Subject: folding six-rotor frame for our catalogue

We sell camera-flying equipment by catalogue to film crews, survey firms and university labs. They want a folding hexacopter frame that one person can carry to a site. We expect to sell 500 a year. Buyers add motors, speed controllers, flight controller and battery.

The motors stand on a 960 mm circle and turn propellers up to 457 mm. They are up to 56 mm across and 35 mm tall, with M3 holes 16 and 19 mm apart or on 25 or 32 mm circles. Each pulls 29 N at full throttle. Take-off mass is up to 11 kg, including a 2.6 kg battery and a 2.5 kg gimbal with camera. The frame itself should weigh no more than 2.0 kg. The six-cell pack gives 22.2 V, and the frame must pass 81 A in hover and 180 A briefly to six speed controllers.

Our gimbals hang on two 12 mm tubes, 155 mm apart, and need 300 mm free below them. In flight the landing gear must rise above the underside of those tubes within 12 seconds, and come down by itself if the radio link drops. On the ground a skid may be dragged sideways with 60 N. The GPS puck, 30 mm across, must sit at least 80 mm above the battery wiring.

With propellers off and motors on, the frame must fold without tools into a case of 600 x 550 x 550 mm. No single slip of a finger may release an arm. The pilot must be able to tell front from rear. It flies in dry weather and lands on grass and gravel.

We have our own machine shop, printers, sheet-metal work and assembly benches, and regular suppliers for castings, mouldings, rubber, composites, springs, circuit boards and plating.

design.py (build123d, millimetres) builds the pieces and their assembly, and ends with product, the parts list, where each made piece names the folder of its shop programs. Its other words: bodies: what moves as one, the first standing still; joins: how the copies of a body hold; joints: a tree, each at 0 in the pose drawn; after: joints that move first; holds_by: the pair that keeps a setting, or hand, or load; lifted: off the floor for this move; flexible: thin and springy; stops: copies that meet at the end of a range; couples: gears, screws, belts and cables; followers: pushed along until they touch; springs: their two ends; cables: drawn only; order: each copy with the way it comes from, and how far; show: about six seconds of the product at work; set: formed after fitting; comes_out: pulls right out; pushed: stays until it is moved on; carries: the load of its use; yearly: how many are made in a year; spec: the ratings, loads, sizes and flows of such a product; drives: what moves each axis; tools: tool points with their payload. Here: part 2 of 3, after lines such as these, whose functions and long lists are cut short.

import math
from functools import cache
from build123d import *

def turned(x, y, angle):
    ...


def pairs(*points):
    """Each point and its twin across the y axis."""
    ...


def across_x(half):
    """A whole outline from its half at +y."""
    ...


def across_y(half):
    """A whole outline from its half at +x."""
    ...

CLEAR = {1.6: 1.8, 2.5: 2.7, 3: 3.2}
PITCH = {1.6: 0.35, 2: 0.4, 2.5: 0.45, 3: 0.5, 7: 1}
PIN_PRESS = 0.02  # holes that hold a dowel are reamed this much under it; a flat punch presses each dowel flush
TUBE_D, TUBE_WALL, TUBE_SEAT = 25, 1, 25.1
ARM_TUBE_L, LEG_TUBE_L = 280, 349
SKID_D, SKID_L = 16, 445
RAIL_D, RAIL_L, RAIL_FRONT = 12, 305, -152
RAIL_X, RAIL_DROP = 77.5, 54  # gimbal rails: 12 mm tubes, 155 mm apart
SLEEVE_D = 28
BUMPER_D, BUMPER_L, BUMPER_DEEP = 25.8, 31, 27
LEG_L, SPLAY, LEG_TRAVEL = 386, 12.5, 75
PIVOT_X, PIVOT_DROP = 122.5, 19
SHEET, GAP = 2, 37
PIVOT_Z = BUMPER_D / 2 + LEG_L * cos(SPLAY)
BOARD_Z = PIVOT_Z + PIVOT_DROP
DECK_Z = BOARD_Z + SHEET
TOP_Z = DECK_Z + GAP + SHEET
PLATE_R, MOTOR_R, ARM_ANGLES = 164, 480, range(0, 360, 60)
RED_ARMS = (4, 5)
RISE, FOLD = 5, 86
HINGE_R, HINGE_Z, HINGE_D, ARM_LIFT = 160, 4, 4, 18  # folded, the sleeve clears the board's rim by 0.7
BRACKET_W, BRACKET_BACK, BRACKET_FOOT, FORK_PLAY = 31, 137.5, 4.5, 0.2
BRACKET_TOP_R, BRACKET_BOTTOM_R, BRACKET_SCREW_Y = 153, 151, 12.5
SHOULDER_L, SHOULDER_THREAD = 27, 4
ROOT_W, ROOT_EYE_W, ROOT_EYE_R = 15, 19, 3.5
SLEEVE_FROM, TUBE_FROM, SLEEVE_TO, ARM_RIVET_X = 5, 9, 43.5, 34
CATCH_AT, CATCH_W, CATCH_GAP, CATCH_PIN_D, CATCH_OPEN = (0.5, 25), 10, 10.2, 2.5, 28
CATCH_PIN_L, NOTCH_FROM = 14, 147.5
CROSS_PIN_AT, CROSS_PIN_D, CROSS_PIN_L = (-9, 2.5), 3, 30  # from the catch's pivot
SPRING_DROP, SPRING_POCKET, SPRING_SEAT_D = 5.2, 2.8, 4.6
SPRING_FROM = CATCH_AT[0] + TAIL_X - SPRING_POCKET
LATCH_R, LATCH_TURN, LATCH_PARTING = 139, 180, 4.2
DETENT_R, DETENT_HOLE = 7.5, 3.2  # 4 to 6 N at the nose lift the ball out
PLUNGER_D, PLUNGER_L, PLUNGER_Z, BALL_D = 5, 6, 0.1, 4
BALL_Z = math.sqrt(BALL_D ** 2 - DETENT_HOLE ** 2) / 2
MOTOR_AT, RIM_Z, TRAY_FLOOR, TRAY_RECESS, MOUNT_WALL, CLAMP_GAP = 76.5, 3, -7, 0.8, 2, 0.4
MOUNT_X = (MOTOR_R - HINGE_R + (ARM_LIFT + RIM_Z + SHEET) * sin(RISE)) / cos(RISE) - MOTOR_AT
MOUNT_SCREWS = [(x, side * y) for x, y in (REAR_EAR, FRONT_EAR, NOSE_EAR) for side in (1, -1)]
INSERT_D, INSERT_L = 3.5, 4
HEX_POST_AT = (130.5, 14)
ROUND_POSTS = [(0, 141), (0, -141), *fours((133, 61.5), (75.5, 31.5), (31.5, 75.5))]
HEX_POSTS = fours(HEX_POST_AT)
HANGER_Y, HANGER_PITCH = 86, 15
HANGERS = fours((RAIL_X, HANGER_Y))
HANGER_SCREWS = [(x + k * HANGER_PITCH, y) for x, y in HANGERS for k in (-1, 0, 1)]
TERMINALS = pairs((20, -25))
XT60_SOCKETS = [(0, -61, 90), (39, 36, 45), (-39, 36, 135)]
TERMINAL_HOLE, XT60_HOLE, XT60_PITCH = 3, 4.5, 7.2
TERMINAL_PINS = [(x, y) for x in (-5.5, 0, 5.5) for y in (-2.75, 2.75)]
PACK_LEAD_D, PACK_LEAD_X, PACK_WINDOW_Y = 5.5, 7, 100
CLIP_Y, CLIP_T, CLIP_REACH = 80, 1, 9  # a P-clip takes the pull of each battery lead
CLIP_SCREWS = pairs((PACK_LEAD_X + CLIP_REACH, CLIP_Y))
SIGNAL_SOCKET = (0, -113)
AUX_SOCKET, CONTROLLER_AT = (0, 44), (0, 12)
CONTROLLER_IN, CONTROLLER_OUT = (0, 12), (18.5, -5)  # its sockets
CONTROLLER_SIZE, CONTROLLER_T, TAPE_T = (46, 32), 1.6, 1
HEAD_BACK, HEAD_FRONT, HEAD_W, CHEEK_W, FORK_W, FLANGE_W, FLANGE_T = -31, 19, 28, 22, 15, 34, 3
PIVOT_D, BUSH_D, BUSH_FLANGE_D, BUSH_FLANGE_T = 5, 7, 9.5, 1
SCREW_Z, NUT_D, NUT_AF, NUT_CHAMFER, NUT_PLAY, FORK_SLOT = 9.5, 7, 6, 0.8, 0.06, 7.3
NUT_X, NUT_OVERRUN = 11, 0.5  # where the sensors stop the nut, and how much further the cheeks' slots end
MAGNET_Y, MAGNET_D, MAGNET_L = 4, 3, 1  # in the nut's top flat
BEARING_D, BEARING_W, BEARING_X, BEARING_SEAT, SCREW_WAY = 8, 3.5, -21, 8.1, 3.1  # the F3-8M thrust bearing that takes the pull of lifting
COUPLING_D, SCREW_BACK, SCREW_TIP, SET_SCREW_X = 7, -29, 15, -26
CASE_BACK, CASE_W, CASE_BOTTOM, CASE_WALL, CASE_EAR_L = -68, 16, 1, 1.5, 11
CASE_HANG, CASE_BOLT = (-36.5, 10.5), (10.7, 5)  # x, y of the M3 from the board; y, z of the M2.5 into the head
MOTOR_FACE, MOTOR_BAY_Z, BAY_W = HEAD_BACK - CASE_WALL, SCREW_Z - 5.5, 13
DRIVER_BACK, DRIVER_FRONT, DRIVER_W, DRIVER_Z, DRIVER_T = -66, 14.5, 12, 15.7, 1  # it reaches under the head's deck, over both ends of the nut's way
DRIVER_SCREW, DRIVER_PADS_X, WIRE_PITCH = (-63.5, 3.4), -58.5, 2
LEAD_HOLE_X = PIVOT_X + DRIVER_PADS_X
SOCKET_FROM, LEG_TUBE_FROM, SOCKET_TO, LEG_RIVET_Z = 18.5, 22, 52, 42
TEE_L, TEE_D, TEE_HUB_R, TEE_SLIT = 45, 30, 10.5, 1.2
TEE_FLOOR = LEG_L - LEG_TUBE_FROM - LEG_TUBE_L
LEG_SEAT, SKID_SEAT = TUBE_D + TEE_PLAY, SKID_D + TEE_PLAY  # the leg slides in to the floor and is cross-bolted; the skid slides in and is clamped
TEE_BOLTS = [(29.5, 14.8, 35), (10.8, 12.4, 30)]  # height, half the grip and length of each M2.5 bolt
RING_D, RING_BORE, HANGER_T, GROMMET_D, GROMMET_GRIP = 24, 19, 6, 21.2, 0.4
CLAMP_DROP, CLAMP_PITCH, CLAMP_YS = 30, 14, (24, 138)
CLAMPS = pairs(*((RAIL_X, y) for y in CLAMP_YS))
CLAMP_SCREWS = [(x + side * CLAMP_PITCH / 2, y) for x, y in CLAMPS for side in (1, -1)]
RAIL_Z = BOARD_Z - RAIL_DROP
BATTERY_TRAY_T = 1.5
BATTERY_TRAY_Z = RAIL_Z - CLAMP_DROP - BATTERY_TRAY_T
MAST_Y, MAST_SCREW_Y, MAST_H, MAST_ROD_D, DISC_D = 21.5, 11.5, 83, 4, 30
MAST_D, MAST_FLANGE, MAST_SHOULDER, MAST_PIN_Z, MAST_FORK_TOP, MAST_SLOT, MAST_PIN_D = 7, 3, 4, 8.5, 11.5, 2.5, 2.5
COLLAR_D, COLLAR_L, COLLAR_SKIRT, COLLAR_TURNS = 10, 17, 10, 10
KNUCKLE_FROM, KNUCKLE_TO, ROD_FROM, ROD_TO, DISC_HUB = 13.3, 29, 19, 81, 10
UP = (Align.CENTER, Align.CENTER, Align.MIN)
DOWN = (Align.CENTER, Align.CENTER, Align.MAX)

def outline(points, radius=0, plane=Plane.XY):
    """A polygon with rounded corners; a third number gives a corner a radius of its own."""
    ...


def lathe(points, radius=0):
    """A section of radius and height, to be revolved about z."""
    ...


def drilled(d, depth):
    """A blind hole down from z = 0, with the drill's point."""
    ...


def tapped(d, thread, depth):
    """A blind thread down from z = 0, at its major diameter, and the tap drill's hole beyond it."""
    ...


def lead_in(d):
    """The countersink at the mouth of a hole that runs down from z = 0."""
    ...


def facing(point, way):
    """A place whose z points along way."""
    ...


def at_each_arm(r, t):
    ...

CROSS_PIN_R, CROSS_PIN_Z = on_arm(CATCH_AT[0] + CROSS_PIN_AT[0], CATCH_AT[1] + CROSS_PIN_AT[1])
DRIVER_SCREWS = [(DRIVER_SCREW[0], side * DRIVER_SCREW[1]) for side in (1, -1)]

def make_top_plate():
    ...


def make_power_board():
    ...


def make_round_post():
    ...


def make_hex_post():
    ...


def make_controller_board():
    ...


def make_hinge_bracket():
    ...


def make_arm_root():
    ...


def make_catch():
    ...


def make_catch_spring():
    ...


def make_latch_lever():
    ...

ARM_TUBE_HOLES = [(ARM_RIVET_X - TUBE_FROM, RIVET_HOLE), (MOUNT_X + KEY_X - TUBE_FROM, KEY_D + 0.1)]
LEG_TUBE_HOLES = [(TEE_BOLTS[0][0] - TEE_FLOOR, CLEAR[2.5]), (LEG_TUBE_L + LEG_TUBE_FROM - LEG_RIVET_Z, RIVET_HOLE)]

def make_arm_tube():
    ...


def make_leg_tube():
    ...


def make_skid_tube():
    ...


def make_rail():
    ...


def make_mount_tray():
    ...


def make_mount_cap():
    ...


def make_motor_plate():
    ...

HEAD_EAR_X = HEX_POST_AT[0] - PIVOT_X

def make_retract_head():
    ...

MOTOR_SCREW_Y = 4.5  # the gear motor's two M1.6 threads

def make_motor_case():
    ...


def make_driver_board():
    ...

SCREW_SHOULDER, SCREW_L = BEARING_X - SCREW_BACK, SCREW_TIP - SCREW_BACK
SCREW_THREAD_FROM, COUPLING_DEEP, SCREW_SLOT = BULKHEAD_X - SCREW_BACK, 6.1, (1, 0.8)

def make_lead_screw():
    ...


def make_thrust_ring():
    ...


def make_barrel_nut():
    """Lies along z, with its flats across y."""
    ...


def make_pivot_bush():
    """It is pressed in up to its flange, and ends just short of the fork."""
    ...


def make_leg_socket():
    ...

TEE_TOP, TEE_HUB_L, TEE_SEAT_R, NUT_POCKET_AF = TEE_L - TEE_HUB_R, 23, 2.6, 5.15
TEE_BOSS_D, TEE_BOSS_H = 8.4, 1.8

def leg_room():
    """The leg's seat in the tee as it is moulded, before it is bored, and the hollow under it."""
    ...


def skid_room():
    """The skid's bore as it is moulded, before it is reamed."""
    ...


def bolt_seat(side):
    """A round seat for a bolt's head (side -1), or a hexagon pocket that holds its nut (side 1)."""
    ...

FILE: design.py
def tee_blank():
    """The tee as it leaves the mould."""
    with BuildPart() as tee:
        revolve(lathe([(0, -2), (9.8, -2), (TEE_D / 2 - 0.2, TEE_FLOOR - 1), (TEE_D / 2, TEE_TOP), (0, TEE_TOP)]), Axis.Z)
        revolve(outline(across_x([(0, TEE_HUB_L / 2), (TEE_HUB_R - 0.3, TEE_HUB_L / 2), (TEE_HUB_R, 0)])), Axis.Y)
        for z, seat, _ in TEE_BOLTS:
            with Locations(facing((0, 0, z), (1, 0, 0))):
                Cylinder(TEE_BOSS_D / 2, 2 * (seat + TEE_BOSS_H))
            for side in (1, -1):
                with Locations(facing((side * seat, 0, z), (side, 0, 0))):
                    add(bolt_seat(side), mode=Mode.SUBTRACT)
        add([leg_room(), skid_room()], mode=Mode.SUBTRACT)
        for side in (1, -1):
            with BuildSketch(Plane.XZ.offset(side * 4)):
                SlotOverall(TEE_FLOOR + 6, TEE_SLIT, rotation=90, align=(Align.MIN, Align.CENTER))  # the slit lets the hub close on the skid
            extrude(amount=side * 12, mode=Mode.SUBTRACT)
        for z, *_ in TEE_BOLTS:
            with Locations(facing((0, 0, z), (1, 0, 0))):
                Hole(CLEAR[2.5] / 2)
    return tee.part


@cache
def make_tee():
    with BuildPart() as tee:
        add(tee_blank())
        with Locations((0, 0, TEE_FLOOR)):
            Cylinder(LEG_SEAT / 2, TEE_TOP, align=UP, mode=Mode.SUBTRACT)
        with Locations(facing((0, 0, 0), (0, 1, 0))):
            Hole(SKID_SEAT / 2)
    return tee.part


BUMPER_GRIP, BUMPER_GROOVES, DIMPLES = 0.6, (6.5, 13.5, 20.5), 16


@cache
def make_bumper():
    r, bore = BUMPER_D / 2, (SKID_D - BUMPER_GRIP) / 2
    with BuildPart() as bumper:
        revolve(lathe([(bore, 0, 0.5), (r, 0, 1.5), (r, BUMPER_L - 2, 3), (0, BUMPER_L), (0, BUMPER_DEEP), (bore, BUMPER_DEEP)]), Axis.Z)
        for z in BUMPER_GROOVES:
            revolve(lathe([(r + 1, z - 1.3), (r + 1, z + 1.3), (r - 1.6, z + 0.8, 0.6), (r - 1.6, z - 0.8, 0.6)]), Axis.Z, mode=Mode.SUBTRACT)
        with PolarLocations(r, DIMPLES, start_angle=180 / DIMPLES):  # a row of dimples round each rib
            with Locations(*(facing((0, 0, z - 3.5), (1, 0, 0)) for z in BUMPER_GROOVES)):
                Cone(0.5, 1.5, 0.8, mode=Mode.SUBTRACT)
    return bumper.part


# ---------------------------------------------------------------- rails and battery tray

HANGER_RECESS, HANGER_THREAD, HANGER_DRILL = 1.6, 5.3, 6.6


def hanger_recess(plane=Plane.XY):
    return outline(across_y([(15.4, RAIL_DROP - 9), (11.4, 26, 20), (10.3, 12.6)]), 2.1, plane)


@cache
def make_rail_hanger():
    """Lies flat, with the rail's axis along z and its top at y = RAIL_DROP."""
    with BuildPart() as hanger:
        with BuildSketch():
            add(outline(across_y([(19, RAIL_DROP, 0), (19, RAIL_DROP - 8, 6), (13.8, 26, 30), (RING_D / 2, 0, 0)])))
            Circle(RING_D / 2)
            Circle(RING_BORE / 2, mode=Mode.SUBTRACT)
            add(outline(across_y([(6.5, 24), (9, 14.5)]), 2.1), mode=Mode.SUBTRACT)
            for side in (1, -1):
                add(outline([(side * x, y) for x, y in ((1.3, 43.5), (13, 43.5), (7, 28), (1.3, 28))], 2.1), mode=Mode.SUBTRACT)
        extrude(amount=HANGER_T / 2, both=True)
        for side in (1, -1):
            extrude(hanger_recess(Plane.XY.offset(side * HANGER_T / 2)), -side * HANGER_RECESS, mode=Mode.SUBTRACT)
        with Locations(*(facing((k * HANGER_PITCH, RAIL_DROP, 0), (0, 1, 0)) for k in (-1, 0, 1))):
            add(tapped(2.5, HANGER_THREAD, HANGER_DRILL), mode=Mode.SUBTRACT)
    return hanger.part


@cache
def make_tray_clamp():
    """Lies flat, with the rail's axis along z and its foot at y = -CLAMP_DROP."""
    with BuildPart() as clamp:
        with BuildSketch():
            add(outline(across_y([turned(RING_D / 2, 0, -18) + (0,), (8.6, -14, 8), (11, -25, 6), (11, -CLAMP_DROP, 0)])))
            Circle(RING_D / 2)
            Circle(RING_BORE / 2, mode=Mode.SUBTRACT)
            for side in (1, -1):
                add(outline([(side * x, y) for x, y in ((1.1, -12.5), (5.9, -12.5), (8, -22), (1.1, -22))], 2.1), mode=Mode.SUBTRACT)
        extrude(amount=HANGER_T / 2, both=True)
        with Locations(*(facing((side * CLAMP_PITCH / 2, -CLAMP_DROP, 0), (0, -1, 0)) for side in (1, -1))):
            add(tapped(2.5, HANGER_THREAD, HANGER_DRILL), mode=Mode.SUBTRACT)
    return clamp.part


@cache
def make_grommet():
    with BuildPart() as grommet:
        half = [((RING_BORE + GROMMET_GRIP) / 2, HANGER_T / 2), (GROMMET_D / 2, HANGER_T / 2), (GROMMET_D / 2, HANGER_T / 2 + 2.6, 1.5), ((RAIL_D - GROMMET_GRIP) / 2, HANGER_T / 2 + 2.6, 0.5)]
        revolve(lathe(across_x(half)), Axis.Z)
    return grommet.part


BATTERY_TRAY_HOLES = [*CLAMP_SCREWS, *pairs(*((32, y) for y in (46, 90, 134))), *pairs(*((x, 160) for x in (4, 11, 18)))]


@cache
def make_battery_tray():
    front, rear = CLAMP_YS
    with BuildPart() as tray:
        with BuildSketch():
            add(outline(across_y([(60, front - 4), (66, front - 10), (87, front - 10), (93, front - 3), (93, front + 7), (82, front + 18), (82, rear - 18), (93, rear - 7), (93, rear + 2), (88, rear + 7), (66, rear + 8), (38, 170), (20, 216)]), 3))  # the tail bears the red plug, behind its fuse
            with Locations(*pairs(*((58, y) for y in (56, 106)))):
                SlotOverall(26, 4, rotation=90, mode=Mode.SUBTRACT)  # for the battery's straps
            with Locations(*BATTERY_TRAY_HOLES):
                Circle(CLEAR[2.5] / 2, mode=Mode.SUBTRACT)
        extrude(amount=BATTERY_TRAY_T)
    return tray.part


# ---------------------------------------------------------------- mast

@cache
def make_mast_foot():
    with BuildPart() as foot:
        with BuildSketch():
            SlotCenterToCenter(2 * MAST_SCREW_Y - 2, 11, rotation=90)
            with Locations((0, MAST_SCREW_Y), (0, -MAST_SCREW_Y)):
                Circle(1.25, mode=Mode.SUBTRACT)
        extrude(amount=MAST_FLANGE)
        Cylinder(COLLAR_D / 2, MAST_SHOULDER, align=UP)
        Cylinder(MAST_D / 2, MAST_FORK_TOP, align=UP)
        with Locations((0, 0, MAST_SHOULDER + 0.5)):
            Box(2 * MAST_D, MAST_SLOT, MAST_FORK_TOP, align=UP, mode=Mode.SUBTRACT)
        with Locations(facing((0, MAST_D / 2, MAST_PIN_Z), (0, 1, 0))):
            Hole((MAST_PIN_D - PIN_PRESS) / 2)
            add(lead_in(MAST_PIN_D - PIN_PRESS), mode=Mode.SUBTRACT)
    return foot.part


TONGUE_T, TONGUE_END = MAST_SLOT - 0.1, MAST_PIN_Z - 2.5
KNUCKLE = [(1.8, TONGUE_END), (MAST_D / 2, TONGUE_END + 1.7), (MAST_D / 2, KNUCKLE_TO - 0.6), (MAST_D / 2 - 0.6, KNUCKLE_TO)]


@cache
def make_mast_knuckle():
    with BuildPart() as knuckle:
        revolve(lathe([(0, TONGUE_END), *KNUCKLE, (0, KNUCKLE_TO)]), Axis.Z)
        with Locations(*((0, side * (TONGUE_T + MAST_D) / 2, KNUCKLE_FROM) for side in (1, -1))):
            Box(2 * MAST_D, MAST_D, KNUCKLE_FROM, align=DOWN, mode=Mode.SUBTRACT)
        with Locations((0, 0, KNUCKLE_TO)):
            add(drilled(MAST_ROD_D + 0.1, KNUCKLE_TO - ROD_FROM), mode=Mode.SUBTRACT)
        with Locations(facing((0, 0, MAST_PIN_Z), (0, 1, 0))):
            Hole(MAST_PIN_D / 2 + 0.025)
    return knuckle.part


COLLAR = [(COLLAR_D / 2, 0), (COLLAR_D / 2, 4), (COLLAR_D / 2 - 0.25, 5), (COLLAR_D / 2 - 0.25, COLLAR_L - 0.5), (COLLAR_D / 2 - 0.75, COLLAR_L)]
COLLAR_BORE = MAST_D + 0.1
COLLAR_GROOVES, COLLAR_GROOVE_W, COLLAR_GROOVE_D = (6.5, 9.5, 12.5), 0.8, COLLAR_D - 1.1  # for the fingers


@cache
def make_mast_collar():
    with BuildPart() as collar:
        revolve(lathe([(COLLAR_BORE / 2, 0), *COLLAR, (MAST_D / 2, COLLAR_L), (MAST_D / 2, COLLAR_SKIRT), (COLLAR_BORE / 2, COLLAR_SKIRT)]), Axis.Z)
        with BuildSketch(Plane.XZ):
            with Locations(*((COLLAR_GROOVE_D / 2, z) for z in COLLAR_GROOVES)):
                Rectangle(1, COLLAR_GROOVE_W, align=(Align.MIN, Align.MIN))
        revolve(axis=Axis.Z, mode=Mode.SUBTRACT)
    return collar.part


@cache
def make_mast_rod():
    with BuildPart() as rod:
        Cylinder(MAST_ROD_D / 2, ROD_TO - ROD_FROM, align=UP)
    return rod.part


DISC = [(2.8, 0), (3, 0.2), (3, DISC_HUB - 3.5), (5, DISC_HUB - 1.5), (DISC_D / 2, DISC_HUB - 1.5), (DISC_D / 2, DISC_HUB)]
DISC_SEAT = DISC_HUB - MAST_H + ROD_TO


@cache
def make_mast_disc():
    with BuildPart() as disc:
        revolve(lathe([(0, 0), *DISC, (0, DISC_HUB)]), Axis.Z)
        with Locations(facing((0, 0, 0), (0, 0, -1))):
            add(drilled(MAST_ROD_D + 0.1, DISC_SEAT), mode=Mode.SUBTRACT)
    return disc.part


# ---------------------------------------------------------------- bought parts

@cache
def make_screw(kind, d, length):
    """Socket cap (ISO 4762) or button head (ISO 7380): the head bears on z = 0."""
    head, high, key = {("cap", 1.6): (3, 1.6, 1.5), ("cap", 2.5): (4.5, 2.5, 2), ("cap", 3): (5.5, 3, 2.5), ("button", 2.5): (4.7, 1.4, 1.5), ("button", 3): (5.7, 1.65, 2)}[kind, d]
    crown = [(head / 2, high, 0.1 * d)] if kind == "cap" else [(head / 2, 0.25 * high), (0.34 * head, high, 0.3 * d)]
    with BuildPart() as screw:
        revolve(lathe([(0, -length), (0.38 * d, -length), (d / 2, 0.12 * d - length), (d / 2, 0), (head / 2, 0), *crown, (0, high)]), Axis.Z)
        with BuildSketch(Plane.XY.offset(high)):
            RegularPolygon(key / 2, 6, major_radius=False)
        extrude(amount=-0.55 * high, mode=Mode.SUBTRACT)
    return screw.part


@cache
def make_hinge_screw():
    """A shoulder screw with an M3 thread: the head bears on z = 0."""
    with BuildPart() as screw:
        end, shank = SHOULDER_L + SHOULDER_THREAD, HINGE_D / 2 - 0.02
        revolve(lathe([(0, -end), (1.2, -end), (1.5, 0.3 - end), (1.5, -SHOULDER_L), (shank, -SHOULDER_L), (shank, 0), (3.5, 0), (3.5, 2.5, 0.3), (0, 2.5)]), Axis.Z)
        with BuildSketch(Plane.XY.offset(2.5)):
            RegularPolygon(1.25, 6, major_radius=False)
        extrude(amount=-1.5, mode=Mode.SUBTRACT)
    return screw.part


SHOULDER_SCREW_D = 4  # shoulder diameter, h8
SHOULDER_SCREW_L = 6  # shoulder length, +0.25 / 0
SHOULDER_SCREW_M = 3  # thread, major diameter
SHOULDER_SCREW_PITCH = 0.5  # thread pitch
SHOULDER_SCREW_B = 7  # thread length below the shoulder, neck included
SHOULDER_SCREW_NECK = 2.2  # neck diameter between thread and shoulder
SHOULDER_SCREW_NECKW = 1.5  # neck length, without thread
SHOULDER_SCREW_RELIEF = 1  # grinding relief under the head, where the shoulder doesn't guide
SHOULDER_SCREW_HEAD = 7  # head diameter
SHOULDER_SCREW_K = 3  # head height
SHOULDER_SCREW_HEX = 2  # hexagon socket, across flats
SHOULDER_SCREW_SOCKET = 1.5  # socket depth


@cache
def make_shoulder_screw_screw():
    down = (Align.CENTER, Align.CENTER, Align.MAX)
    with BuildPart() as screw:
        with Locations((0, 0, SHOULDER_SCREW_L + SHOULDER_SCREW_K)):
            Cylinder(SHOULDER_SCREW_HEAD / 2, SHOULDER_SCREW_K, align=down)
        chamfer(screw.edges().group_by(Axis.Z)[-1], 0.04 * SHOULDER_SCREW_HEAD)
        with BuildSketch(Plane.XY.offset(SHOULDER_SCREW_L + SHOULDER_SCREW_K)):
            RegularPolygon(SHOULDER_SCREW_HEX / 2, 6, major_radius=False)
        extrude(amount=-SHOULDER_SCREW_SOCKET, mode=Mode.SUBTRACT)
        with Locations((0, 0, SHOULDER_SCREW_L)):
            Cylinder(0.47 * SHOULDER_SCREW_D, SHOULDER_SCREW_RELIEF, align=down)
        with Locations((0, 0, SHOULDER_SCREW_L - SHOULDER_SCREW_RELIEF)):
            Cylinder(SHOULDER_SCREW_D / 2, SHOULDER_SCREW_L - SHOULDER_SCREW_RELIEF, align=down)  # the ground shoulder
        chamfer(screw.edges().group_by(Axis.Z)[0], 0.03 * SHOULDER_SCREW_D)
        Cylinder(SHOULDER_SCREW_NECK / 2, SHOULDER_SCREW_NECKW, align=down)
        with Locations((0, 0, -SHOULDER_SCREW_NECKW)):
            Cylinder(SHOULDER_SCREW_M / 2, SHOULDER_SCREW_B - SHOULDER_SCREW_NECKW, align=down)  # the thread, at its major diameter
        chamfer(screw.edges().group_by(Axis.Z)[0], 0.6 * SHOULDER_SCREW_PITCH)
    return screw.part


@cache
def make_plunger_body():
    r = PLUNGER_D / 2
    with BuildPart() as body:
        mouth, bore = 0.46 * BALL_D, BALL_D / 2 + 0.03
        revolve(lathe([(mouth, 0), (r, 0), (r, PLUNGER_L - 0.3), (r - 0.3, PLUNGER_L), (0, PLUNGER_L), (0, PLUNGER_L - 0.4), (bore, PLUNGER_L - 0.4), (bore, 0.15), (mouth, 0.15)]), Axis.Z)
    return body.part


@cache
def make_plunger_ball():
    with BuildPart() as ball:
        Sphere(BALL_D / 2)
    return ball.part


@cache
def make_magnet():
    with BuildPart() as magnet:
        Cylinder(MAGNET_D / 2, MAGNET_L, align=UP)
    return magnet.part


RAIL_PLUG_HEAD = 1.5


@cache
def make_rail_plug():
    r = RAIL_D / 2 - TUBE_WALL + 0.04
    with BuildPart() as plug:
        revolve(lathe([(0, RAIL_PLUG_HEAD), (RAIL_D / 2, RAIL_PLUG_HEAD, 0.8), (RAIL_D / 2, 0), (r, 0), (r, -7), (r - 0.6, -8), (r - 1.4, -8), (r - 1.4, 0), (0, 0)]), Axis.Z)
    return plug.part


@cache
def make_lead_clip():
    """A P-clip: the lead runs along y over x = 0, and the screw stands at +x."""
    r, end = PACK_LEAD_D / 2, CLIP_REACH + 4
    with BuildPart() as clip:
        with BuildSketch(Plane.XZ):
            Rectangle(end, 2 * CLIP_T, align=(Align.MIN, Align.MIN))
            with Locations((0, r + CLIP_T)):
                Circle(r + CLIP_T)
                Circle(r, mode=Mode.SUBTRACT)
        extrude(amount=4, both=True)
        fillet(clip.edges().filter_by(Axis.Z).group_by(Axis.X)[-1], 3)
        with Locations((CLIP_REACH, 0)):
            Hole(CLEAR[3] / 2)
    return clip.part


@cache
def make_set_screw():
    with BuildPart() as screw:
        Cylinder(1, 2.5, align=DOWN)
        chamfer(screw.edges().group_by(Axis.Z)[0], 0.24)
        with BuildSketch():
            RegularPolygon(0.45, 6, major_radius=False)
        extrude(amount=-1, mode=Mode.SUBTRACT)
    return screw.part


@cache
def make_lock_nut(d):
    flats, high = {2.5: (5, 2.75), 3: (5.5, 4)}[d]
    with BuildPart() as nut:
        with BuildSketch():
            RegularPolygon(flats / 2, 6, major_radius=False)
        extrude(amount=0.8 * d)
        Cylinder(flats / 2 - 0.2, high, align=UP)
        Hole(d / 2)
    return nut.part


@cache
def make_ring(bore, d, high):
    """A washer, an insert or a bearing's ring, on z = 0."""
    with BuildPart() as ring:
        Cylinder(d / 2, high, align=UP)
        Hole(bore / 2)
    return ring.part


@cache
def make_insert():
    with BuildPart() as insert:
        Cylinder(INSERT_D / 2, INSERT_L, align=DOWN)
        Hole(1.25)
    return insert.part


@cache
def make_dowel(d, length):
    with BuildPart() as pin:
        Cylinder(d / 2, length, align=UP)
        chamfer(pin.edges().filter_by(GeomType.CIRCLE), 0.1 * d)
    return pin.part


BLIND_RIVET_D = 4  # body diameter
BLIND_RIVET_GRIP = 2.8  # sleeve and tube, at the hole's sides
BLIND_RIVET_HEAD = 8.4  # head diameter
BLIND_RIVET_RIM = 0.59  # thickness of the head's rim, over the sheet
BLIND_RIVET_CROWN = 1.7  # height of the head over the sheet
BLIND_RIVET_SINK = 0.0  # depth of the 120 degree countersink, 0 for a dome head
BLIND_RIVET_BULB = 5.8  # diameter of the set blind end
BLIND_RIVET_MANDREL = 2.45  # mandrel diameter


@cache
def make_blind_rivet_body():
    bore, back = BLIND_RIVET_MANDREL / 2, -BLIND_RIVET_GRIP
    with BuildPart() as body:
        with BuildSketch(Plane.XZ):
            with BuildLine():
                Polyline((BLIND_RIVET_HEAD / 2, BLIND_RIVET_RIM), (BLIND_RIVET_HEAD / 2, 0), (BLIND_RIVET_D / 2, -BLIND_RIVET_SINK), (BLIND_RIVET_D / 2, back))
                Spline((BLIND_RIVET_D / 2, back), (BLIND_RIVET_BULB / 2, back - 0.4 * BLIND_RIVET_D), (0.54 * BLIND_RIVET_D, back - BLIND_RIVET_D), tangents=((1, 0), (-0.2, -1)))  # swollen by the mandrel
                Polyline((0.54 * BLIND_RIVET_D, back - BLIND_RIVET_D), (bore, back - BLIND_RIVET_D), (bore, BLIND_RIVET_CROWN))
                ThreePointArc((bore, BLIND_RIVET_CROWN), (0.32 * BLIND_RIVET_HEAD, BLIND_RIVET_RIM + 0.72 * (BLIND_RIVET_CROWN - BLIND_RIVET_RIM)), (BLIND_RIVET_HEAD / 2, BLIND_RIVET_RIM))
            make_face()
        revolve(axis=Axis.Z)
    return body.part


@cache
def make_blind_rivet_mandrel():
    top, tail = 0.3 * BLIND_RIVET_CROWN, -BLIND_RIVET_GRIP - BLIND_RIVET_D
    with BuildPart() as mandrel:
        with Locations((0, 0, (top + tail) / 2)):
            Cylinder(BLIND_RIVET_MANDREL / 2, top - tail)  # broken off inside the head
        with Locations((0, 0, tail - 0.2 * BLIND_RIVET_D)):
            Cylinder(0.46 * BLIND_RIVET_D, 0.4 * BLIND_RIVET_D)
        fillet(mandrel.edges().group_by(Axis.Z)[0], 0.25 * BLIND_RIVET_D)
    return mandrel.part


@cache
def make_gear_motor():
    """12 x 10 mm gear motor: its front lies on z = 0."""
    with BuildPart() as motor:
        Box(12, 10, 1.5, align=DOWN)
        with Locations((0, 0, -8)):
            Box(12, 10, 1, align=DOWN)
        with Locations((4.9, -3.9, -0.5), (-4.9, 3.9, -0.5)):
            Cylinder(1, 8, align=DOWN)
        with Locations((-1.8, -1.8, -8.2)):
            Cylinder(2.9, 3.2, align=UP)
        Cylinder(2, 0.8, align=UP)
        Cylinder(1.53, 4, mode=Mode.SUBTRACT)
        with Locations(*pairs((MOTOR_SCREW_Y, 0))):
            Cylinder(0.8, 4, mode=Mode.SUBTRACT)
        with BuildSketch(Plane.XY.offset(-9)):
            Circle(6)
            Rectangle(13, 10, mode=Mode.INTERSECT)
        extrude(amount=-15)
        with Locations((0, 0, -24)):
            Cylinder(2.5, 1, align=DOWN)
        with Locations((-4, 0, -24), (4, 0, -24)):
            Box(0.4, 1.8, 3, align=DOWN)  # terminals
    return motor.part


@cache
def make_motor_shaft():
    with BuildPart() as shaft:
        with Locations((0, 0, -4.5)):
            Cylinder(1.49, 13.8, align=UP)
            Cylinder(3.5, 2.8, align=UP)  # the last gear
        with Locations((0, 1, 1)):
            Box(3, 3, 10, align=(Align.CENTER, Align.MIN, Align.MIN), mode=Mode.SUBTRACT)
    return shaft.part


@cache
def make_xt60():
    """The chamfered end, at -x, is minus and stands over the board's ground pad; the square end is plus."""
    with BuildPart() as socket:
        extrude(outline(across_x([(-7.8, 1.5), (-5, 4), (7.8, 4)]), 0.6), 8)
        extrude(outline(across_x([(-7, 1.2), (-4.6, 3.3), (7, 3.3)]), 0.6), 16)
        with GridLocations(XT60_PITCH, 0, 2, 1):
            Cylinder(XT60_HOLE / 2 - 0.1, 3, align=DOWN)  # solder pins
            with Locations((0, 0, 16)):
                Cylinder(1.75, 8, align=DOWN, mode=Mode.SUBTRACT)
    return socket.part


@cache
def make_signal_socket():
    with BuildPart() as socket:
        Box(20, 11, 11, align=UP)
        with Locations((0, 0, 11)):
            with GridLocations(2.54, 0, 6, 1):
                Box(1.8, 7.6, 7, align=DOWN, mode=Mode.SUBTRACT)
    return socket.part


@cache
def make_power_terminal():
    """The lead goes in at the side (+x or -x) and the screw at the front clamps it."""
    with BuildPart() as terminal:
        Box(18, 14, 17, align=UP)
        fillet(terminal.edges().filter_by(Axis.Y).group_by(Axis.Z)[-1], 6)
        with Locations(*TERMINAL_PINS):
            Cylinder(TERMINAL_HOLE / 2 - 0.1, 3, align=DOWN)  # solder pins
        with Locations(facing((0, -7, 9), (0, -1, 0))):
            Cylinder(7, 4, align=UP)
            Cylinder(2.8, 8, mode=Mode.SUBTRACT)
        with Locations(facing((0, 1, 9), (1, 0, 0))):
            Hole(3.1)
    return terminal.part


PLUG_D, PLUG_L, PLUG_Y = 12, 36, 130
FUSE_L, FUSE_W = 62, 14  # 30 between the fuse's two screws, and 16 for each lug


@cache
def make_battery_plug():
    with BuildPart() as plug:
        r = PLUG_D / 2
        revolve(lathe([(3.1, 0), (4.2, 0), (r, 10), (r, PLUG_L, 1), (4, PLUG_L), (4, 18), (0, 18), (0, 8), (3.1, 8)]), Axis.Z)
    return plug.part

@cache
def make_main_fuse():
    """A strip fuse between two lugs, in a shrink sleeve: the red lead goes in at z = 0, and a stub of lead at the other end goes into the plug."""
    with BuildPart() as fuse:
        stub = PACK_LEAD_D / 2
        revolve(lathe([(3.1, 0), (4.2, 0), (5.5, 10), (5.5, FUSE_L - 10), (4.2, FUSE_L), (stub, FUSE_L), (stub, FUSE_L + 7), (0, FUSE_L + 7), (0, 8), (3.1, 8)]), Axis.Z)
        with Locations((0, 0, 9)):
            Box(FUSE_W, PLUG_D, FUSE_L - 18, align=UP)
    return fuse.part


@cache
def make_foam_tape():
    with BuildPart() as tape:
        Box(CONTROLLER_SIZE[0] - 4, CONTROLLER_SIZE[1] - 4, TAPE_T, align=UP)
    return tape.part


# ---------------------------------------------------------------- places

FLIP = Rot(180, 0, 0)
ALONG_X, ALONG_Y = Rot(0, 90, 0), Rot(-90, 0, 0)  # turn a piece's z onto x or y
UPRIGHT = Rot(90, 0, 0)
STATIONS = [Rot(0, 0, a) * Pos(0, 0, DECK_Z) for a in ARM_ANGLES]
ARMS = [s * Pos(HINGE_R, 0, HINGE_Z) * Rot(0, -RISE, 0) for s in STATIONS]
CATCHES = [a * Pos(CATCH_AT[0], 0, CATCH_AT[1]) for a in ARMS]
MOUNTS = [a * Pos(MOUNT_X, 0, ARM_LIFT) for a in ARMS]
LATCHES = [s * Pos(LATCH_R, 0, GAP + SHEET) for s in STATIONS]
RETRACTS = [Rot(0, 0, a) * Pos(PIVOT_X, 0, PIVOT_Z) for a in (0, 180)]
LEGS = [r * Rot(0, -SPLAY, 0) for r in RETRACTS]
TEES = [leg * Pos(0, 0, -LEG_L) for leg in LEGS]
DRIVE_LINES = [r * Pos(0, 0, SCREW_Z) * Rot(0, 90, 90) for r in RETRACTS]  # z along the lead screw, y up
SPINDLES = [d * Rot(0, 0, 180) for d in DRIVE_LINES]  # the set screw faces its hole in the head's underside
MAST = Pos(0, MAST_Y, TOP_Z)
SKID_ENDS = [tee * Pos(0, end * (SKID_L / 2 - BUMPER_DEEP), 0) * Rot(-90 * end, 0, 0) for tee, ends in zip(TEES, ((-1, 1), (1, -1))) for end in ends]  # front, rear, front, rear
RAIL_EYES = [Pos(x, y, RAIL_Z) * UPRIGHT for x, y in HANGERS + CLAMPS]
PLUG_Z = BATTERY_TRAY_Z + BATTERY_TRAY_T + PLUG_D / 2
PLUGS = [Pos(side * PACK_LEAD_X, PLUG_Y, PLUG_Z) * ALONG_Y for side in (1, -1)]
RIVETS = [*(a * Pos(ARM_RIVET_X, 0, ARM_LIFT) * Rot(turn, 0, 0) * Pos(0, 0, SLEEVE_D / 2) for a in ARMS for turn in (0, 180)),
          *(leg * Pos(0, 0, -LEG_RIVET_Z) * Rot(0, turn, 0) * Pos(0, 0, SLEEVE_D / 2) for leg in LEGS for turn in (90, -90))]
BLACK_ARMS = [k for k in range(6) if k not in RED_ARMS]
RACE_W = 1

if __name__ == "__main__":
    assembly = Compound(children=[
        Pos(0, 0, BOARD_Z) * make_power_board(),  # Power board-1
        Pos(0, 0, TOP_Z - SHEET) * make_top_plate(),  # Top plate-1
        *[Pos(x, y, DECK_Z) * make_round_post() for x, y in ROUND_POSTS],  # Round post
        *[Pos(x, y, DECK_Z) * make_hex_post() for x, y in HEX_POSTS],  # Hexagon post
        *[Pos(x, y, TOP_Z) * make_screw("button", 3, 8) for x, y in ROUND_POSTS + HEX_POSTS],  # Post screw
        *[Pos(x, y, BOARD_Z) * FLIP * make_screw("button", 3, 8) for x, y in ROUND_POSTS],  # Post screw
        *[Pos(x, y, DECK_Z) * Rot(0, 0, a) * make_xt60() for x, y, a in XT60_SOCKETS],  # XT60 socket
        Pos(*SIGNAL_SOCKET, DECK_Z) * make_signal_socket(),  # Signal socket-1
        *[Pos(x, y, DECK_Z) * make_power_terminal() for x, y in TERMINALS],  # Power terminal
        *[Pos(side * PACK_LEAD_X, CLIP_Y, DECK_Z) * Rot(0, 0, 90 - 90 * side) * make_lead_clip() for side in (1, -1)],  # Lead clip
        *[Pos(x, y, DECK_Z + 2 * CLIP_T) * make_screw("button", 3, 10) for x, y in CLIP_SCREWS],  # Clip screw
        *[Pos(x, y, BOARD_Z) * FLIP * make_lock_nut(3) for x, y in CLIP_SCREWS],  # Clip nut
        PLUGS[0] * make_main_fuse(),  # Main fuse-1
        PLUGS[0] * Pos(0, 0, FUSE_L) * make_battery_plug(),  # Red battery plug-1
        PLUGS[1] * make_battery_plug(),  # Black battery plug-1
        Pos(*CONTROLLER_AT, DECK_Z) * make_foam_tape(),  # Foam tape-1
        Pos(*CONTROLLER_AT, DECK_Z + TAPE_T) * make_controller_board(),  # Controller board-1
        *[s * make_hinge_bracket() for s in STATIONS],  # Hinge bracket
        *[Pos(x, y, TOP_Z) * make_screw("button", 2.5, 8) for x, y in at_each_arm(BRACKET_TOP_R, BRACKET_SCREW_Y)],  # Bracket screw
        *[Pos(x, y, BOARD_Z) * FLIP * make_screw("button", 2.5, 8) for x, y in at_each_arm(BRACKET_BOTTOM_R, BRACKET_SCREW_Y)],  # Bracket screw
        *[s * Pos(HINGE_R, BRACKET_W / 2, HINGE_Z) * ALONG_Y * make_hinge_screw() for s in STATIONS],  # Hinge screw
        *[s * Pos(CROSS_PIN_R, BRACKET_W / 2 - CROSS_PIN_L, CROSS_PIN_Z) * ALONG_Y * make_dowel(CROSS_PIN_D, CROSS_PIN_L) for s in STATIONS],  # Cross pin
        *[p * make_latch_lever() for p in LATCHES],  # Latch lever
        *[p * make_shoulder_screw_screw() for p in LATCHES],  # Latch screw
        *[p * Pos(0, 0, -SHEET) * FLIP * make_lock_nut(3) for p in LATCHES],  # Latch nut
        *[p * Pos(-DETENT_R, 0, PLUNGER_Z) * make_plunger_body() for p in LATCHES],  # Plunger body
        *[p * Pos(-DETENT_R, 0, BALL_Z) * make_plunger_ball() for p in LATCHES],  # Plunger ball
        *[a * make_arm_root() for a in ARMS],  # Arm root
        *[c * make_catch() for c in CATCHES],  # Catch
        *[c * Pos(0, ROOT_W / 2 - CATCH_PIN_L, 0) * ALONG_Y * make_dowel(CATCH_PIN_D, CATCH_PIN_L) for c in CATCHES],  # Catch pin
        *[a * Pos(SPRING_FROM, 0, CATCH_AT[1] - SPRING_DROP) * ALONG_X * make_catch_spring() for a in ARMS],  # Catch spring
        *[a * Pos(TUBE_FROM, 0, ARM_LIFT) * ALONG_X * make_arm_tube() for a in ARMS],  # Arm tube
        *[p * make_blind_rivet_body() for p in RIVETS],  # Rivet
        *[p * make_blind_rivet_mandrel() for p in RIVETS],  # Rivet mandrel
        *[MOUNTS[k] * make_mount_tray() for k in BLACK_ARMS],  # Black mount tray
        *[MOUNTS[k] * make_mount_tray() for k in RED_ARMS],  # Red mount tray
        *[MOUNTS[k] * make_mount_cap() for k in BLACK_ARMS],  # Black mount cap
        *[MOUNTS[k] * make_mount_cap() for k in RED_ARMS],  # Red mount cap
        *[m * Pos(0, 0, RIM_Z) * make_motor_plate() for m in MOUNTS],  # Motor plate
        *[m * Pos(x, y, TRAY_FLOOR) * FLIP * make_insert() for m in MOUNTS for x, y in MOUNT_SCREWS],  # Insert
        *[m * Pos(x, y, RIM_Z + SHEET) * make_screw("cap", 2.5, 12) for m in MOUNTS for x, y in MOUNT_SCREWS],  # Mount screw
        *[r * make_retract_head() for r in RETRACTS],  # Retract head
        *[r * make_motor_case() for r in RETRACTS],  # Motor case
        *[r * Pos(HEAD_EAR_X, side * HEX_POST_AT[1], PIVOT_DROP - FLANGE_T) * FLIP * make_screw("cap", 3, 12) for r in RETRACTS for side in (1, -1)],  # Retract screw
        *[r * Pos(CASE_HANG[0], side * CASE_HANG[1], PIVOT_DROP + SHEET) * make_screw("button", 3, 8) for r in RETRACTS for side in (1, -1)],  # Case screw
        *[r * Pos(HEAD_BACK - CASE_EAR_L, side * CASE_BOLT[0], CASE_BOLT[1]) * Rot(0, -90, 0) * make_screw("cap", 2.5, 16) for r in RETRACTS for side in (1, -1)],  # Case bolt
        *[d * Pos(0, 0, MOTOR_FACE) * make_gear_motor() for d in DRIVE_LINES],  # Gear motor
        *[d * Pos(0, 0, MOTOR_FACE) * make_motor_shaft() for d in SPINDLES],  # Motor shaft
        *[d * Pos(side * MOTOR_SCREW_Y, 0, HEAD_BACK) * make_screw("cap", 1.6, 3) for d in DRIVE_LINES for side in (1, -1)],  # Motor screw
        *[d * Pos(0, 0, HEAD_BACK) * make_thrust_ring() for d in DRIVE_LINES],  # Thrust ring
        *[d * Pos(0, 0, SCREW_BACK) * make_lead_screw() for d in SPINDLES],  # Lead screw
        *[d * Pos(0, COUPLING_D / 2, SET_SCREW_X) * ALONG_Y * make_set_screw() for d in SPINDLES],  # Set screw
        *[d * Pos(0, 0, BEARING_X) * make_ring(3, BEARING_D - 0.2, BEARING_W - RACE_W) for d in DRIVE_LINES],  # Bearing inner ring
        *[d * Pos(0, 0, BEARING_X + BEARING_W - RACE_W) * make_ring(3.2, BEARING_D, RACE_W) for d in DRIVE_LINES],  # Bearing outer ring
        *[r * Pos(NUT_X, 0, SCREW_Z) * ALONG_Y * make_barrel_nut() for r in RETRACTS],  # Barrel nut
        *[r * Pos(NUT_X, MAGNET_Y, SCREW_Z + NUT_AF / 2 - MAGNET_L - 0.1) * make_magnet() for r in RETRACTS],  # Nut magnet
        *[r * Pos(0, 0, DRIVER_Z) * make_driver_board() for r in RETRACTS],  # Driver board
        *[r * Pos(x, y, DRIVER_Z + DRIVER_T) * make_screw("cap", 1.6, 4) for r in RETRACTS for x, y in DRIVER_SCREWS],  # Driver screw
        *[r * Pos(0, side * CHEEK_W / 2, 0) * Rot(90 * side, 0, 0) * make_pivot_bush() for r in RETRACTS for side in (1, -1)],  # Pivot bush
        *[r * Pos(0, -CHEEK_W / 2 - BUSH_FLANGE_T, 0) * ALONG_Y * make_dowel(PIVOT_D, CHEEK_W + 2 * BUSH_FLANGE_T) for r in RETRACTS],  # Pivot pin
        *[leg * make_leg_socket() for leg in LEGS],  # Leg socket
        *[t * Pos(0, 0, TEE_FLOOR) * make_leg_tube() for t in TEES],  # Leg tube
        *[t * make_tee() for t in TEES],  # Tee
        *[t * Pos(-TEE_BOLTS[0][1], 0, TEE_BOLTS[0][0]) * Rot(0, -90, 0) * make_screw("cap", 2.5, TEE_BOLTS[0][2]) for t in TEES],  # Leg bolt
        *[t * Pos(-TEE_BOLTS[1][1], 0, TEE_BOLTS[1][0]) * Rot(0, -90, 0) * make_screw("cap", 2.5, TEE_BOLTS[1][2]) for t in TEES],  # Skid bolt
        *[t * Pos(seat, 0, z) * ALONG_X * make_lock_nut(2.5) for t in TEES for z, seat, _ in TEE_BOLTS],  # Lock nut
        *[t * Pos(0, -SKID_L / 2, 0) * ALONG_Y * make_skid_tube() for t in TEES],  # Skid tube
        *[p * make_bumper() for p in SKID_ENDS[0::2]],  # Red bumper
        *[p * make_bumper() for p in SKID_ENDS[1::2]],  # Black bumper
        *[p * make_rail_hanger() for p in RAIL_EYES[:4]],  # Rail hanger
        *[p * make_tray_clamp() for p in RAIL_EYES[4:]],  # Tray clamp
        *[p * make_grommet() for p in RAIL_EYES],  # Grommet
        *[Pos(x, y, DECK_Z) * make_screw("cap", 2.5, 6) for x, y in HANGER_SCREWS],  # Hanger screw
        *[Pos(side * RAIL_X, RAIL_FRONT, RAIL_Z) * ALONG_Y * make_rail() for side in (1, -1)],  # Rail
        *[Pos(side * RAIL_X, y, RAIL_Z) * Rot(turn, 0, 0) * make_rail_plug() for side in (1, -1) for y, turn in ((RAIL_FRONT, 90), (RAIL_FRONT + RAIL_L, -90))],  # Rail plug
        Pos(0, 0, BATTERY_TRAY_Z) * make_battery_tray(),  # Battery tray-1
        *[Pos(x, y, BATTERY_TRAY_Z) * FLIP * make_screw("button", 2.5, 6) for x, y in CLAMP_SCREWS],  # Tray screw
        MAST * make_mast_foot(),  # Mast foot-1
        *[MAST * Pos(0, side * MAST_SCREW_Y, -SHEET) * FLIP * make_screw("button", 2.5, 5) for side in (1, -1)],  # Mast screw
        MAST * Pos(0, -MAST_D / 2 + 0.5, MAST_PIN_Z) * ALONG_Y * make_dowel(MAST_PIN_D, MAST_D - 1),  # Mast pin-1
        MAST * make_mast_knuckle(),  # Mast knuckle-1
        MAST * Pos(0, 0, MAST_SHOULDER) * make_mast_collar(),  # Mast collar-1
        MAST * Pos(0, 0, ROD_FROM) * make_mast_rod(),  # Mast rod-1
        MAST * Pos(0, 0, MAST_H - DISC_HUB) * make_mast_disc(),  # Mast disc-1
    ])


# ---------------------------------------------------------------- product

def named(piece, first, last=None):
    return [f"{piece}-{n}" for n in range(first, (last or first) + 1)]


def nth(piece, k, each=1, after=0):
    """The copies that belong to the k-th arm, leg or hanger."""
    return named(piece, after + k * each + 1, after + (k + 1) * each)


def point(place, *p):
    return [round(v, 4) for v in (place * Pos(*p)).position]


def way(place, *v):
    return [round(c, 6) for c in (place * Pos(*v)).position - place.position]


def put(copies, place, direction, travel):
    return {"put": copies, "from": way(place, *direction), "travel": travel}


def thread(d, start, end, male=False):
    return {"male": male, "d": d, "pitch": PITCH[d], "from": list(start), "to": list(end)}


def made(folder, material, finish, **more):
    return {"folder": folder, "material": material, "finish": finish, **more}


def carbon_plate(folder, thickness):
    return made(folder, LAMINATE, TWILL, stock=f"{CARBON} sheet {thickness} mm, 3K twill")


def carbon_length(name, piece):
    """A standard carbon section, as it is sold: cut to length."""
    return {"bought": name, "material": CARBON, "finish": TWILL, "grams": round(piece.volume * CARBON_DENSITY / 1000, 1)}


def carbon_tube(piece, d, length, cross_holes=()):
    """Carbon conducts: the seal on its cut edges keeps the fibres off the wires and the aluminium."""
    holes = "".join(f", cross hole {hole:g} at {round(z, 1):g}" for z, hole in cross_holes)
    return carbon_length(f"3K twill carbon tube {d} x {d - 2 * TUBE_WALL} x {length}, ground to h9{holes}, cut edges sealed", piece)


WORLD = Location()
X, Y, Z, BACK, SIDE, BELOW = (1, 0, 0), (0, 1, 0), (0, 0, 1), (-1, 0, 0), (0, -1, 0), (0, 0, -1)
CARBON, CARBON_DENSITY = "carbon fibre/epoxy", 1.55  # 70 GPa, 600 MPa; g/cm3
LAMINATE = "phenolic laminate"
ALLOY, STEEL, BRASS = "aluminium 6061-T6", "alloy steel 42CrMo4", "brass C360"
NYLON, RUBBER, FR4 = "PA6-GF30", "rubber EPDM", "FR4"
TWILL, ANODISED, RED, BLACK = "#4c4e52 plastic", "#202226 anodised", "#f4472e plastic", "#26272a plastic"
MOTOR = "micro metal gear motor N20 high power, 6 V, 100:1, 310 rpm, 0.04 N m, 1.6 A at stall"
BEARING = "thrust ball bearing F3-8M, 3 x 8 x 3.5, 900 N static"
PLUNGER = "press-fit ball plunger 5 x 6, stainless, 8 to 14 N"
RIVET = "blind rivet ISO 15977 4 x 6, black dome head, set in 2.8 mm"
SIDES = ("right", "left")
LEAD = PITCH[3]


def mount(k, part):
    return f"Red mount {part}-{RED_ARMS.index(k) + 1}" if k in RED_ARMS else f"Black mount {part}-{BLACK_ARMS.index(k) + 1}"


def rivet(n):
    return [f"Rivet-{n}", f"Rivet mandrel-{n}"]


def bracket_steps(k):
    """Each bracket stands on its pegs and is screwed down before the next."""
    return [put(nth("Hinge bracket", k), WORLD, Z, 20), put(nth("Bracket screw", k, 2, 12), WORLD, BELOW, 12)]


def arm_steps(k):
    a, n = ARMS[k], k + 1
    return [{"group": f"mount tray {n}", "steps": [{"put": [mount(k, "tray")]}, put(nth("Insert", k, 6), a, BELOW, 15)]},
            {"group": f"arm {n}", "steps": [
                {"put": nth("Arm root", k)}, put(nth("Catch spring", k), a, BACK, 25), put(nth("Catch", k), a, BACK, 30), put(nth("Catch pin", k), a, Y, 25),
                put(nth("Arm tube", k), a, X, 40), put(rivet(2 * k + 1), a, Z, 12), put(rivet(2 * k + 2), a, BELOW, 12),
                put([f"@mount tray {n}"], a, BELOW, 30), put([mount(k, "cap")], a, Z, 25), put(nth("Motor plate", k), a, Z, 20), put(nth("Mount screw", k, 6), a, Z, 25)]},
            # One hand holds the arm against its upper stop while the other pins it; later an arm comes off by its hinge screw alone
            put([f"@arm {n}"], STATIONS[k], X, 40), put(nth("Hinge screw", k), a, Y, 33), put(nth("Cross pin", k), a, Y, 32)]


def leg_steps(k):
    # The screw is run into the nut with a screwdriver; then the motor slides straight into its coupling, and the set screw goes in from below. Nothing is powered or pressed through the bearing.
    r, leg, side = RETRACTS[k], LEGS[k], SIDES[k]
    return [{"group": f"{side} head", "steps": [{"put": nth("Retract head", k)}, put(named("Pivot bush", 2 * k + 1), r, Y, 10), put(named("Pivot bush", 2 * k + 2), r, SIDE, 10)]},
            put([f"@{side} head"], r, BELOW, 20), *(step for n in (2 * k + 1, 2 * k + 2) for step in (put(named("Hexagon post", n), r, Z, 20), put(named("Retract screw", n), r, BELOW, 30))),
            {"group": f"{side} leg", "steps": [
                {"put": nth("Leg socket", k)}, put(nth("Leg tube", k), leg, BELOW, 35), put(rivet(13 + 2 * k), leg, X, 12), put(rivet(14 + 2 * k), leg, BACK, 12),
                put(nth("Tee", k), leg, BELOW, 25), put(nth("Skid tube", k), leg, Y, SKID_L), put(nth("Leg bolt", k) + nth("Skid bolt", k), leg, BACK, 40), put(nth("Lock nut", k, 2), leg, X, 10),
                put(nth("Red bumper", k), WORLD, SIDE, 35), put(nth("Black bumper", k), WORLD, Y, 35)]},
            put([f"@{side} leg"], r, BELOW, 30), put(nth("Pivot pin", k), r, Y, 27),
            {"group": f"{side} nut", "steps": [{"put": nth("Barrel nut", k)}, put(nth("Nut magnet", k), r, Z, 5)]}, put([f"@{side} nut"], r, Y, 25),
            put(nth("Bearing inner ring", k) + nth("Bearing outer ring", k), r, BACK, 20), put(nth("Lead screw", k), r, BACK, 50),
            {"group": f"{side} drive", "steps": [
                {"put": nth("Motor case", k)}, put(nth("Gear motor", k) + nth("Motor shaft", k), r, Z, 20), put(nth("Motor screw", k, 2), r, X, 10),
                put(nth("Thrust ring", k), r, X, 12), put(nth("Driver board", k), r, Z, 10), put(nth("Driver screw", k, 2), r, Z, 10)]},
            put([f"@{side} drive"], r, BACK, 50), put(nth("Case bolt", k, 2), r, BACK, 20), put(nth("Set screw", k), r, BELOW, 12), put(nth("Case screw", k, 2), r, Z, 12)]


def rail_steps(k):
    """One rail with its two hangers and two tray clamps, each on its grommet."""
    eyes = [(f"Rail hanger-{2 * k + 2}", 2 * k + 2, SIDE), (f"Tray clamp-{k + 1}", k + 5, Y), (f"Rail hanger-{2 * k + 1}", 2 * k + 1, Y), (f"Tray clamp-{k + 3}", k + 7, Y)]
    return [*({"group": f"eye {n}", "steps": [{"put": [eye]}, put(named("Grommet", n), WORLD, Y, 15)]} for eye, n, _ in eyes),
            {"group": f"{SIDES[k]} rail", "steps": [{"put": nth("Rail", k)}, *(put([f"@eye {n}"], WORLD, end, 140) for _, n, end in eyes),
                                                    put(named("Rail plug", 2 * k + 1), WORLD, SIDE, 12), put(named("Rail plug", 2 * k + 2), WORLD, Y, 12)]},
            put([f"@{SIDES[k]} rail"], WORLD, BELOW, 20), put(nth("Hanger screw", k, 6), WORLD, Z, 12)]


def lead(d, finish, place, *stations):
    return {"d": d, "finish": finish, "through": [["frame", point(place, *p), way(place, *v)] for p, v in stations]}


# Supply rails
# MAIN 22.2 V, 81 A in hover and 180 A briefly: the red battery lead ends in a 150 A fuse at its plug.
# AUX 22.2 V, 1 A, behind a 2 A fuse on the power board: a two-wire lead to the controller board.
# SERVO 6 V, 3 A, from the controller's step-down converter: a three-core lead (6 V, ground, pulse) through the power board to each driver board.
# Each gear motor (6 V, 1.6 A at stall) hangs by two wires on its driver's H-bridge, which limits it to 1 A. Two Hall sensors on the driver board find the nut's magnet
#   and stop it in the down and the up lock, short of its stops; a high current anywhere else is an obstruction.
# The controller and the drivers have pads for loading their programs, which are no part of this design.
# The six throttle signals run on the power board from the red socket to a header behind each hinge.
DECK = Pos(0, 0, DECK_Z)
IN_Y, OUT_Y, CONTROLLER_Z = CONTROLLER_AT[1] + CONTROLLER_IN[1], CONTROLLER_AT[1] + CONTROLLER_OUT[1], TAPE_T + CONTROLLER_T
cables = [
    *(lead(PACK_LEAD_D, colour, DECK, ((side * 22, -24, 9), (side, 0, 0)), ((side * 32, -24, 9), (side, 0, 0)), *slack, ((side * 28, 55, 7), (-side, 0, 0)),
           *(((side * PACK_LEAD_X, y, z), v) for y, z, v in ((CLIP_Y - 5, CLIP_T + PACK_LEAD_D / 2, Y), (CLIP_Y + 5, CLIP_T + PACK_LEAD_D / 2, Y), (PACK_WINDOW_Y + 1, -SHEET, (0, 1, -1.2)),
                                                             (PACK_WINDOW_Y + 8, -45, BELOW), (PLUG_Y - 2, PLUG_Z - DECK_Z, Y), (PLUG_Y + 6, PLUG_Z - DECK_Z, Y))))
      for side, colour, slack in ((1, "red rubber", (((58, -40, 23), (1, -1, 0.5)), ((87, -58, 24), (1, 0, -0.3)), ((110, -25, 10), Y), ((98, 38, 8), (-1, 1.4, 0)), ((62, 55, 7), BACK))),
                                  (-1, "black rubber", (((-50, -2, 8), Y), ((-54, 36, 7), Y))))),
    *(lead(1.4, colour, DECK, ((x, AUX_SOCKET[1], 0), Z), ((x, AUX_SOCKET[1], 9), Z), ((x, (AUX_SOCKET[1] + IN_Y) / 2, 19), SIDE), ((x, IN_Y, 11), BELOW), ((x, IN_Y, CONTROLLER_Z), BELOW))
      for x, colour in ((-WIRE_PITCH / 2, "red rubber"), (WIRE_PITCH / 2, "black rubber"))),
    *(lead(1.2, colour, Rot(0, 0, a) * DECK, ((CONTROLLER_OUT[0], s * OUT_Y + y, CONTROLLER_Z), Z), ((CONTROLLER_OUT[0], s * OUT_Y + y, 10), Z), ((41, s * OUT_Y / 2 + y, 24), X), ((LEAD_HOLE_X, y, 5), BELOW),
           ((LEAD_HOLE_X, y, DRIVER_Z + DRIVER_T - PIVOT_DROP - SHEET), BELOW))
      for a, s in ((0, 1), (180, -1)) for y, colour in ((-WIRE_PITCH, "black rubber"), (0, "red rubber"), (WIRE_PITCH, "white rubber"))),
    *(lead(0.8, colour, r, ((DRIVER_PADS_X, y, SCREW_Z + 0.2), Z), ((DRIVER_PADS_X, y, DRIVER_Z), Z))
      for r in RETRACTS for y, colour in ((2 * WIRE_PITCH, "red rubber"), (-2 * WIRE_PITCH, "black rubber"))),
]

ARM_NUMBERS = range(1, 7)
product = {
    "name": "Folding carbon hexacopter frame, 960 mm",
    "yearly": 500,
    "pieces": {
        "Power board": made("power_board", FR4, "#1d1e20 plastic"),
        "Controller board": made("controller_board", FR4, "#1d1e20 plastic"),
        "Driver board": made("driver_board", FR4, "green plastic"),
        "Top plate": carbon_plate("top_plate", SHEET),
        "Motor plate": carbon_plate("motor_plate", SHEET),
        "Battery tray": carbon_plate("battery_tray", BATTERY_TRAY_T),
        "Arm tube": carbon_tube(make_arm_tube(), TUBE_D, ARM_TUBE_L, ARM_TUBE_HOLES),
        "Leg tube": carbon_tube(make_leg_tube(), TUBE_D, LEG_TUBE_L, LEG_TUBE_HOLES),
        "Skid tube": carbon_tube(make_skid_tube(), SKID_D, SKID_L),
        "Rail": carbon_tube(make_rail(), RAIL_D, RAIL_L),
        "Mast rod": carbon_length(f"pultruded carbon rod {MAST_ROD_D} x {ROD_TO - ROD_FROM}", make_mast_rod()),
        "Round post": made("round_post", ALLOY, ANODISED),
        "Hexagon post": made("hex_post", ALLOY, "aluminium"),
        "Hinge bracket": made("hinge_bracket", ALLOY, ANODISED),
        "Arm root": made("arm_root", ALLOY, ANODISED),
        "Catch": made("catch", ALLOY, ANODISED),
        "Catch spring": made("catch_spring", "stainless steel 304", "stainless steel"),
        "Latch lever": made("latch_lever", NYLON, RED),
        "Red mount tray": made("mount_tray", NYLON, RED),
        "Black mount tray": made("mount_tray", NYLON, BLACK),
        "Red mount cap": made("mount_cap", NYLON, RED),
        "Black mount cap": made("mount_cap", NYLON, BLACK),
        "Retract head": made("retract_head", ALLOY, ANODISED),
        "Motor case": made("motor_case", ALLOY, ANODISED),
        "Lead screw": made("lead_screw", STEEL, "blackened steel", threads=[thread(3, (0, 0, SCREW_THREAD_FROM), (0, 0, SCREW_L), True)]),
        "Thrust ring": made("thrust_ring", BRASS, "brass"),
        "Barrel nut": made("barrel_nut", BRASS, "brass", threads=[thread(3, (-NUT_D / 2, 0, 0), (NUT_D / 2, 0, 0))]),
        "Pivot bush": made("pivot_bush", BRASS, "brass"),
        "Leg socket": made("leg_socket", ALLOY, ANODISED),
        "Tee": made("tee", NYLON, BLACK),
        "Red bumper": made("bumper", RUBBER, "#f4472e rubber"),
        "Black bumper": made("bumper", RUBBER, "black rubber"),
        "Rail hanger": made("rail_hanger", ALLOY, ANODISED),
        "Tray clamp": made("tray_clamp", ALLOY, ANODISED),
        "Grommet": made("grommet", RUBBER, "black rubber"),
        "Mast foot": made("mast_foot", ALLOY, ANODISED),
        "Mast knuckle": made("mast_knuckle", ALLOY, ANODISED, threads=[thread(MAST_D, (0, 0, KNUCKLE_FROM), (0, 0, KNUCKLE_TO), True)]),
        "Mast collar": made("mast_collar", ALLOY, ANODISED, threads=[thread(MAST_D, (0, 0, COLLAR_SKIRT), (0, 0, COLLAR_L))]),
        "Mast disc": made("mast_disc", ALLOY, ANODISED),
        **{name: {"bought": size, "finish": "stainless steel"} for name, size in {
            "Post screw": "ISO7380 M3x8", "Case screw": "ISO7380 M3x8", "Bracket screw": "ISO7380 M2.5x8", "Tray screw": "ISO7380 M2.5x6", "Mast screw": "ISO7380 M2.5x5", "Clip screw": "ISO7380 M3x10",
            "Lock nut": "ISO10511 M2.5", "Latch nut": "ISO10511 M3", "Clip nut": "ISO10511 M3", "Cross pin": "ISO2338 3x30", "Catch pin": "ISO2338 2.5x14", "Pivot pin": "ISO2338 5x24", "Mast pin": "ISO2338 2.5x6"}.items()},
        **{name: {"bought": size, "finish": "blackened steel"} for name, size in {
            "Mount screw": "ISO4762 M2.5x12", "Retract screw": "ISO4762 M3x12", "Case bolt": "ISO4762 M2.5x16", "Motor screw": "ISO4762 M1.6x3", "Driver screw": "ISO4762 M1.6x4",
            "Leg bolt": "ISO4762 M2.5x35", "Skid bolt": "ISO4762 M2.5x30", "Hanger screw": "ISO4762 M2.5x6", "Set screw": "ISO4026 M2x2.5"}.items()},
        "Insert": {"bought": "INSERT M2.5x4", "finish": "brass"},
        "Nut magnet": {"bought": "MAGNET 3x1"},
        "Bearing inner ring": {"bought": BEARING, "material": "bearing steel 100Cr6", "finish": "steel", "grams": 0.55},
        "Bearing outer ring": {"bought": BEARING, "material": "bearing steel 100Cr6", "finish": "steel", "grams": 0.3},
        "Plunger body": {"bought": PLUNGER, "material": "stainless steel", "finish": "stainless steel", "grams": 0.45},
        "Plunger ball": {"bought": PLUNGER, "material": "hardened steel", "finish": "steel", "grams": 0.26},
        "Latch screw": {"bought": "shoulder screw 4 x 6, M3, 12.9", "material": "alloy steel 12.9", "finish": "blackened steel", "grams": 1.7, "threads": [thread(3, (0, 0, -SHOULDER_SCREW_NECKW), (0, 0, -SHOULDER_SCREW_B), True)]},
        "Hinge screw": {"bought": "shoulder screw 4 x 27, M3, stainless", "material": "stainless steel", "finish": "stainless steel", "grams": 3.5, "threads": [thread(3, (0, 0, -SHOULDER_L), (0, 0, -SHOULDER_L - SHOULDER_THREAD), True)]},
        "Rail plug": {"bought": "ribbed end plug for tube 12 x 1", "material": "LDPE", "finish": BLACK, "grams": 0.4},
        "Lead clip": {"bought": "nylon P-clip 5.5 mm, 8 wide, M3, black", "material": "PA6", "finish": BLACK, "grams": 0.4, "flexible": True},
        "Rivet": {"bought": RIVET, "material": "aluminium AlMg3.5", "finish": ANODISED, "grams": 0.29, "set": True},
        "Rivet mandrel": {"bought": RIVET, "material": "mild steel", "finish": "zinc steel", "grams": 0.29},
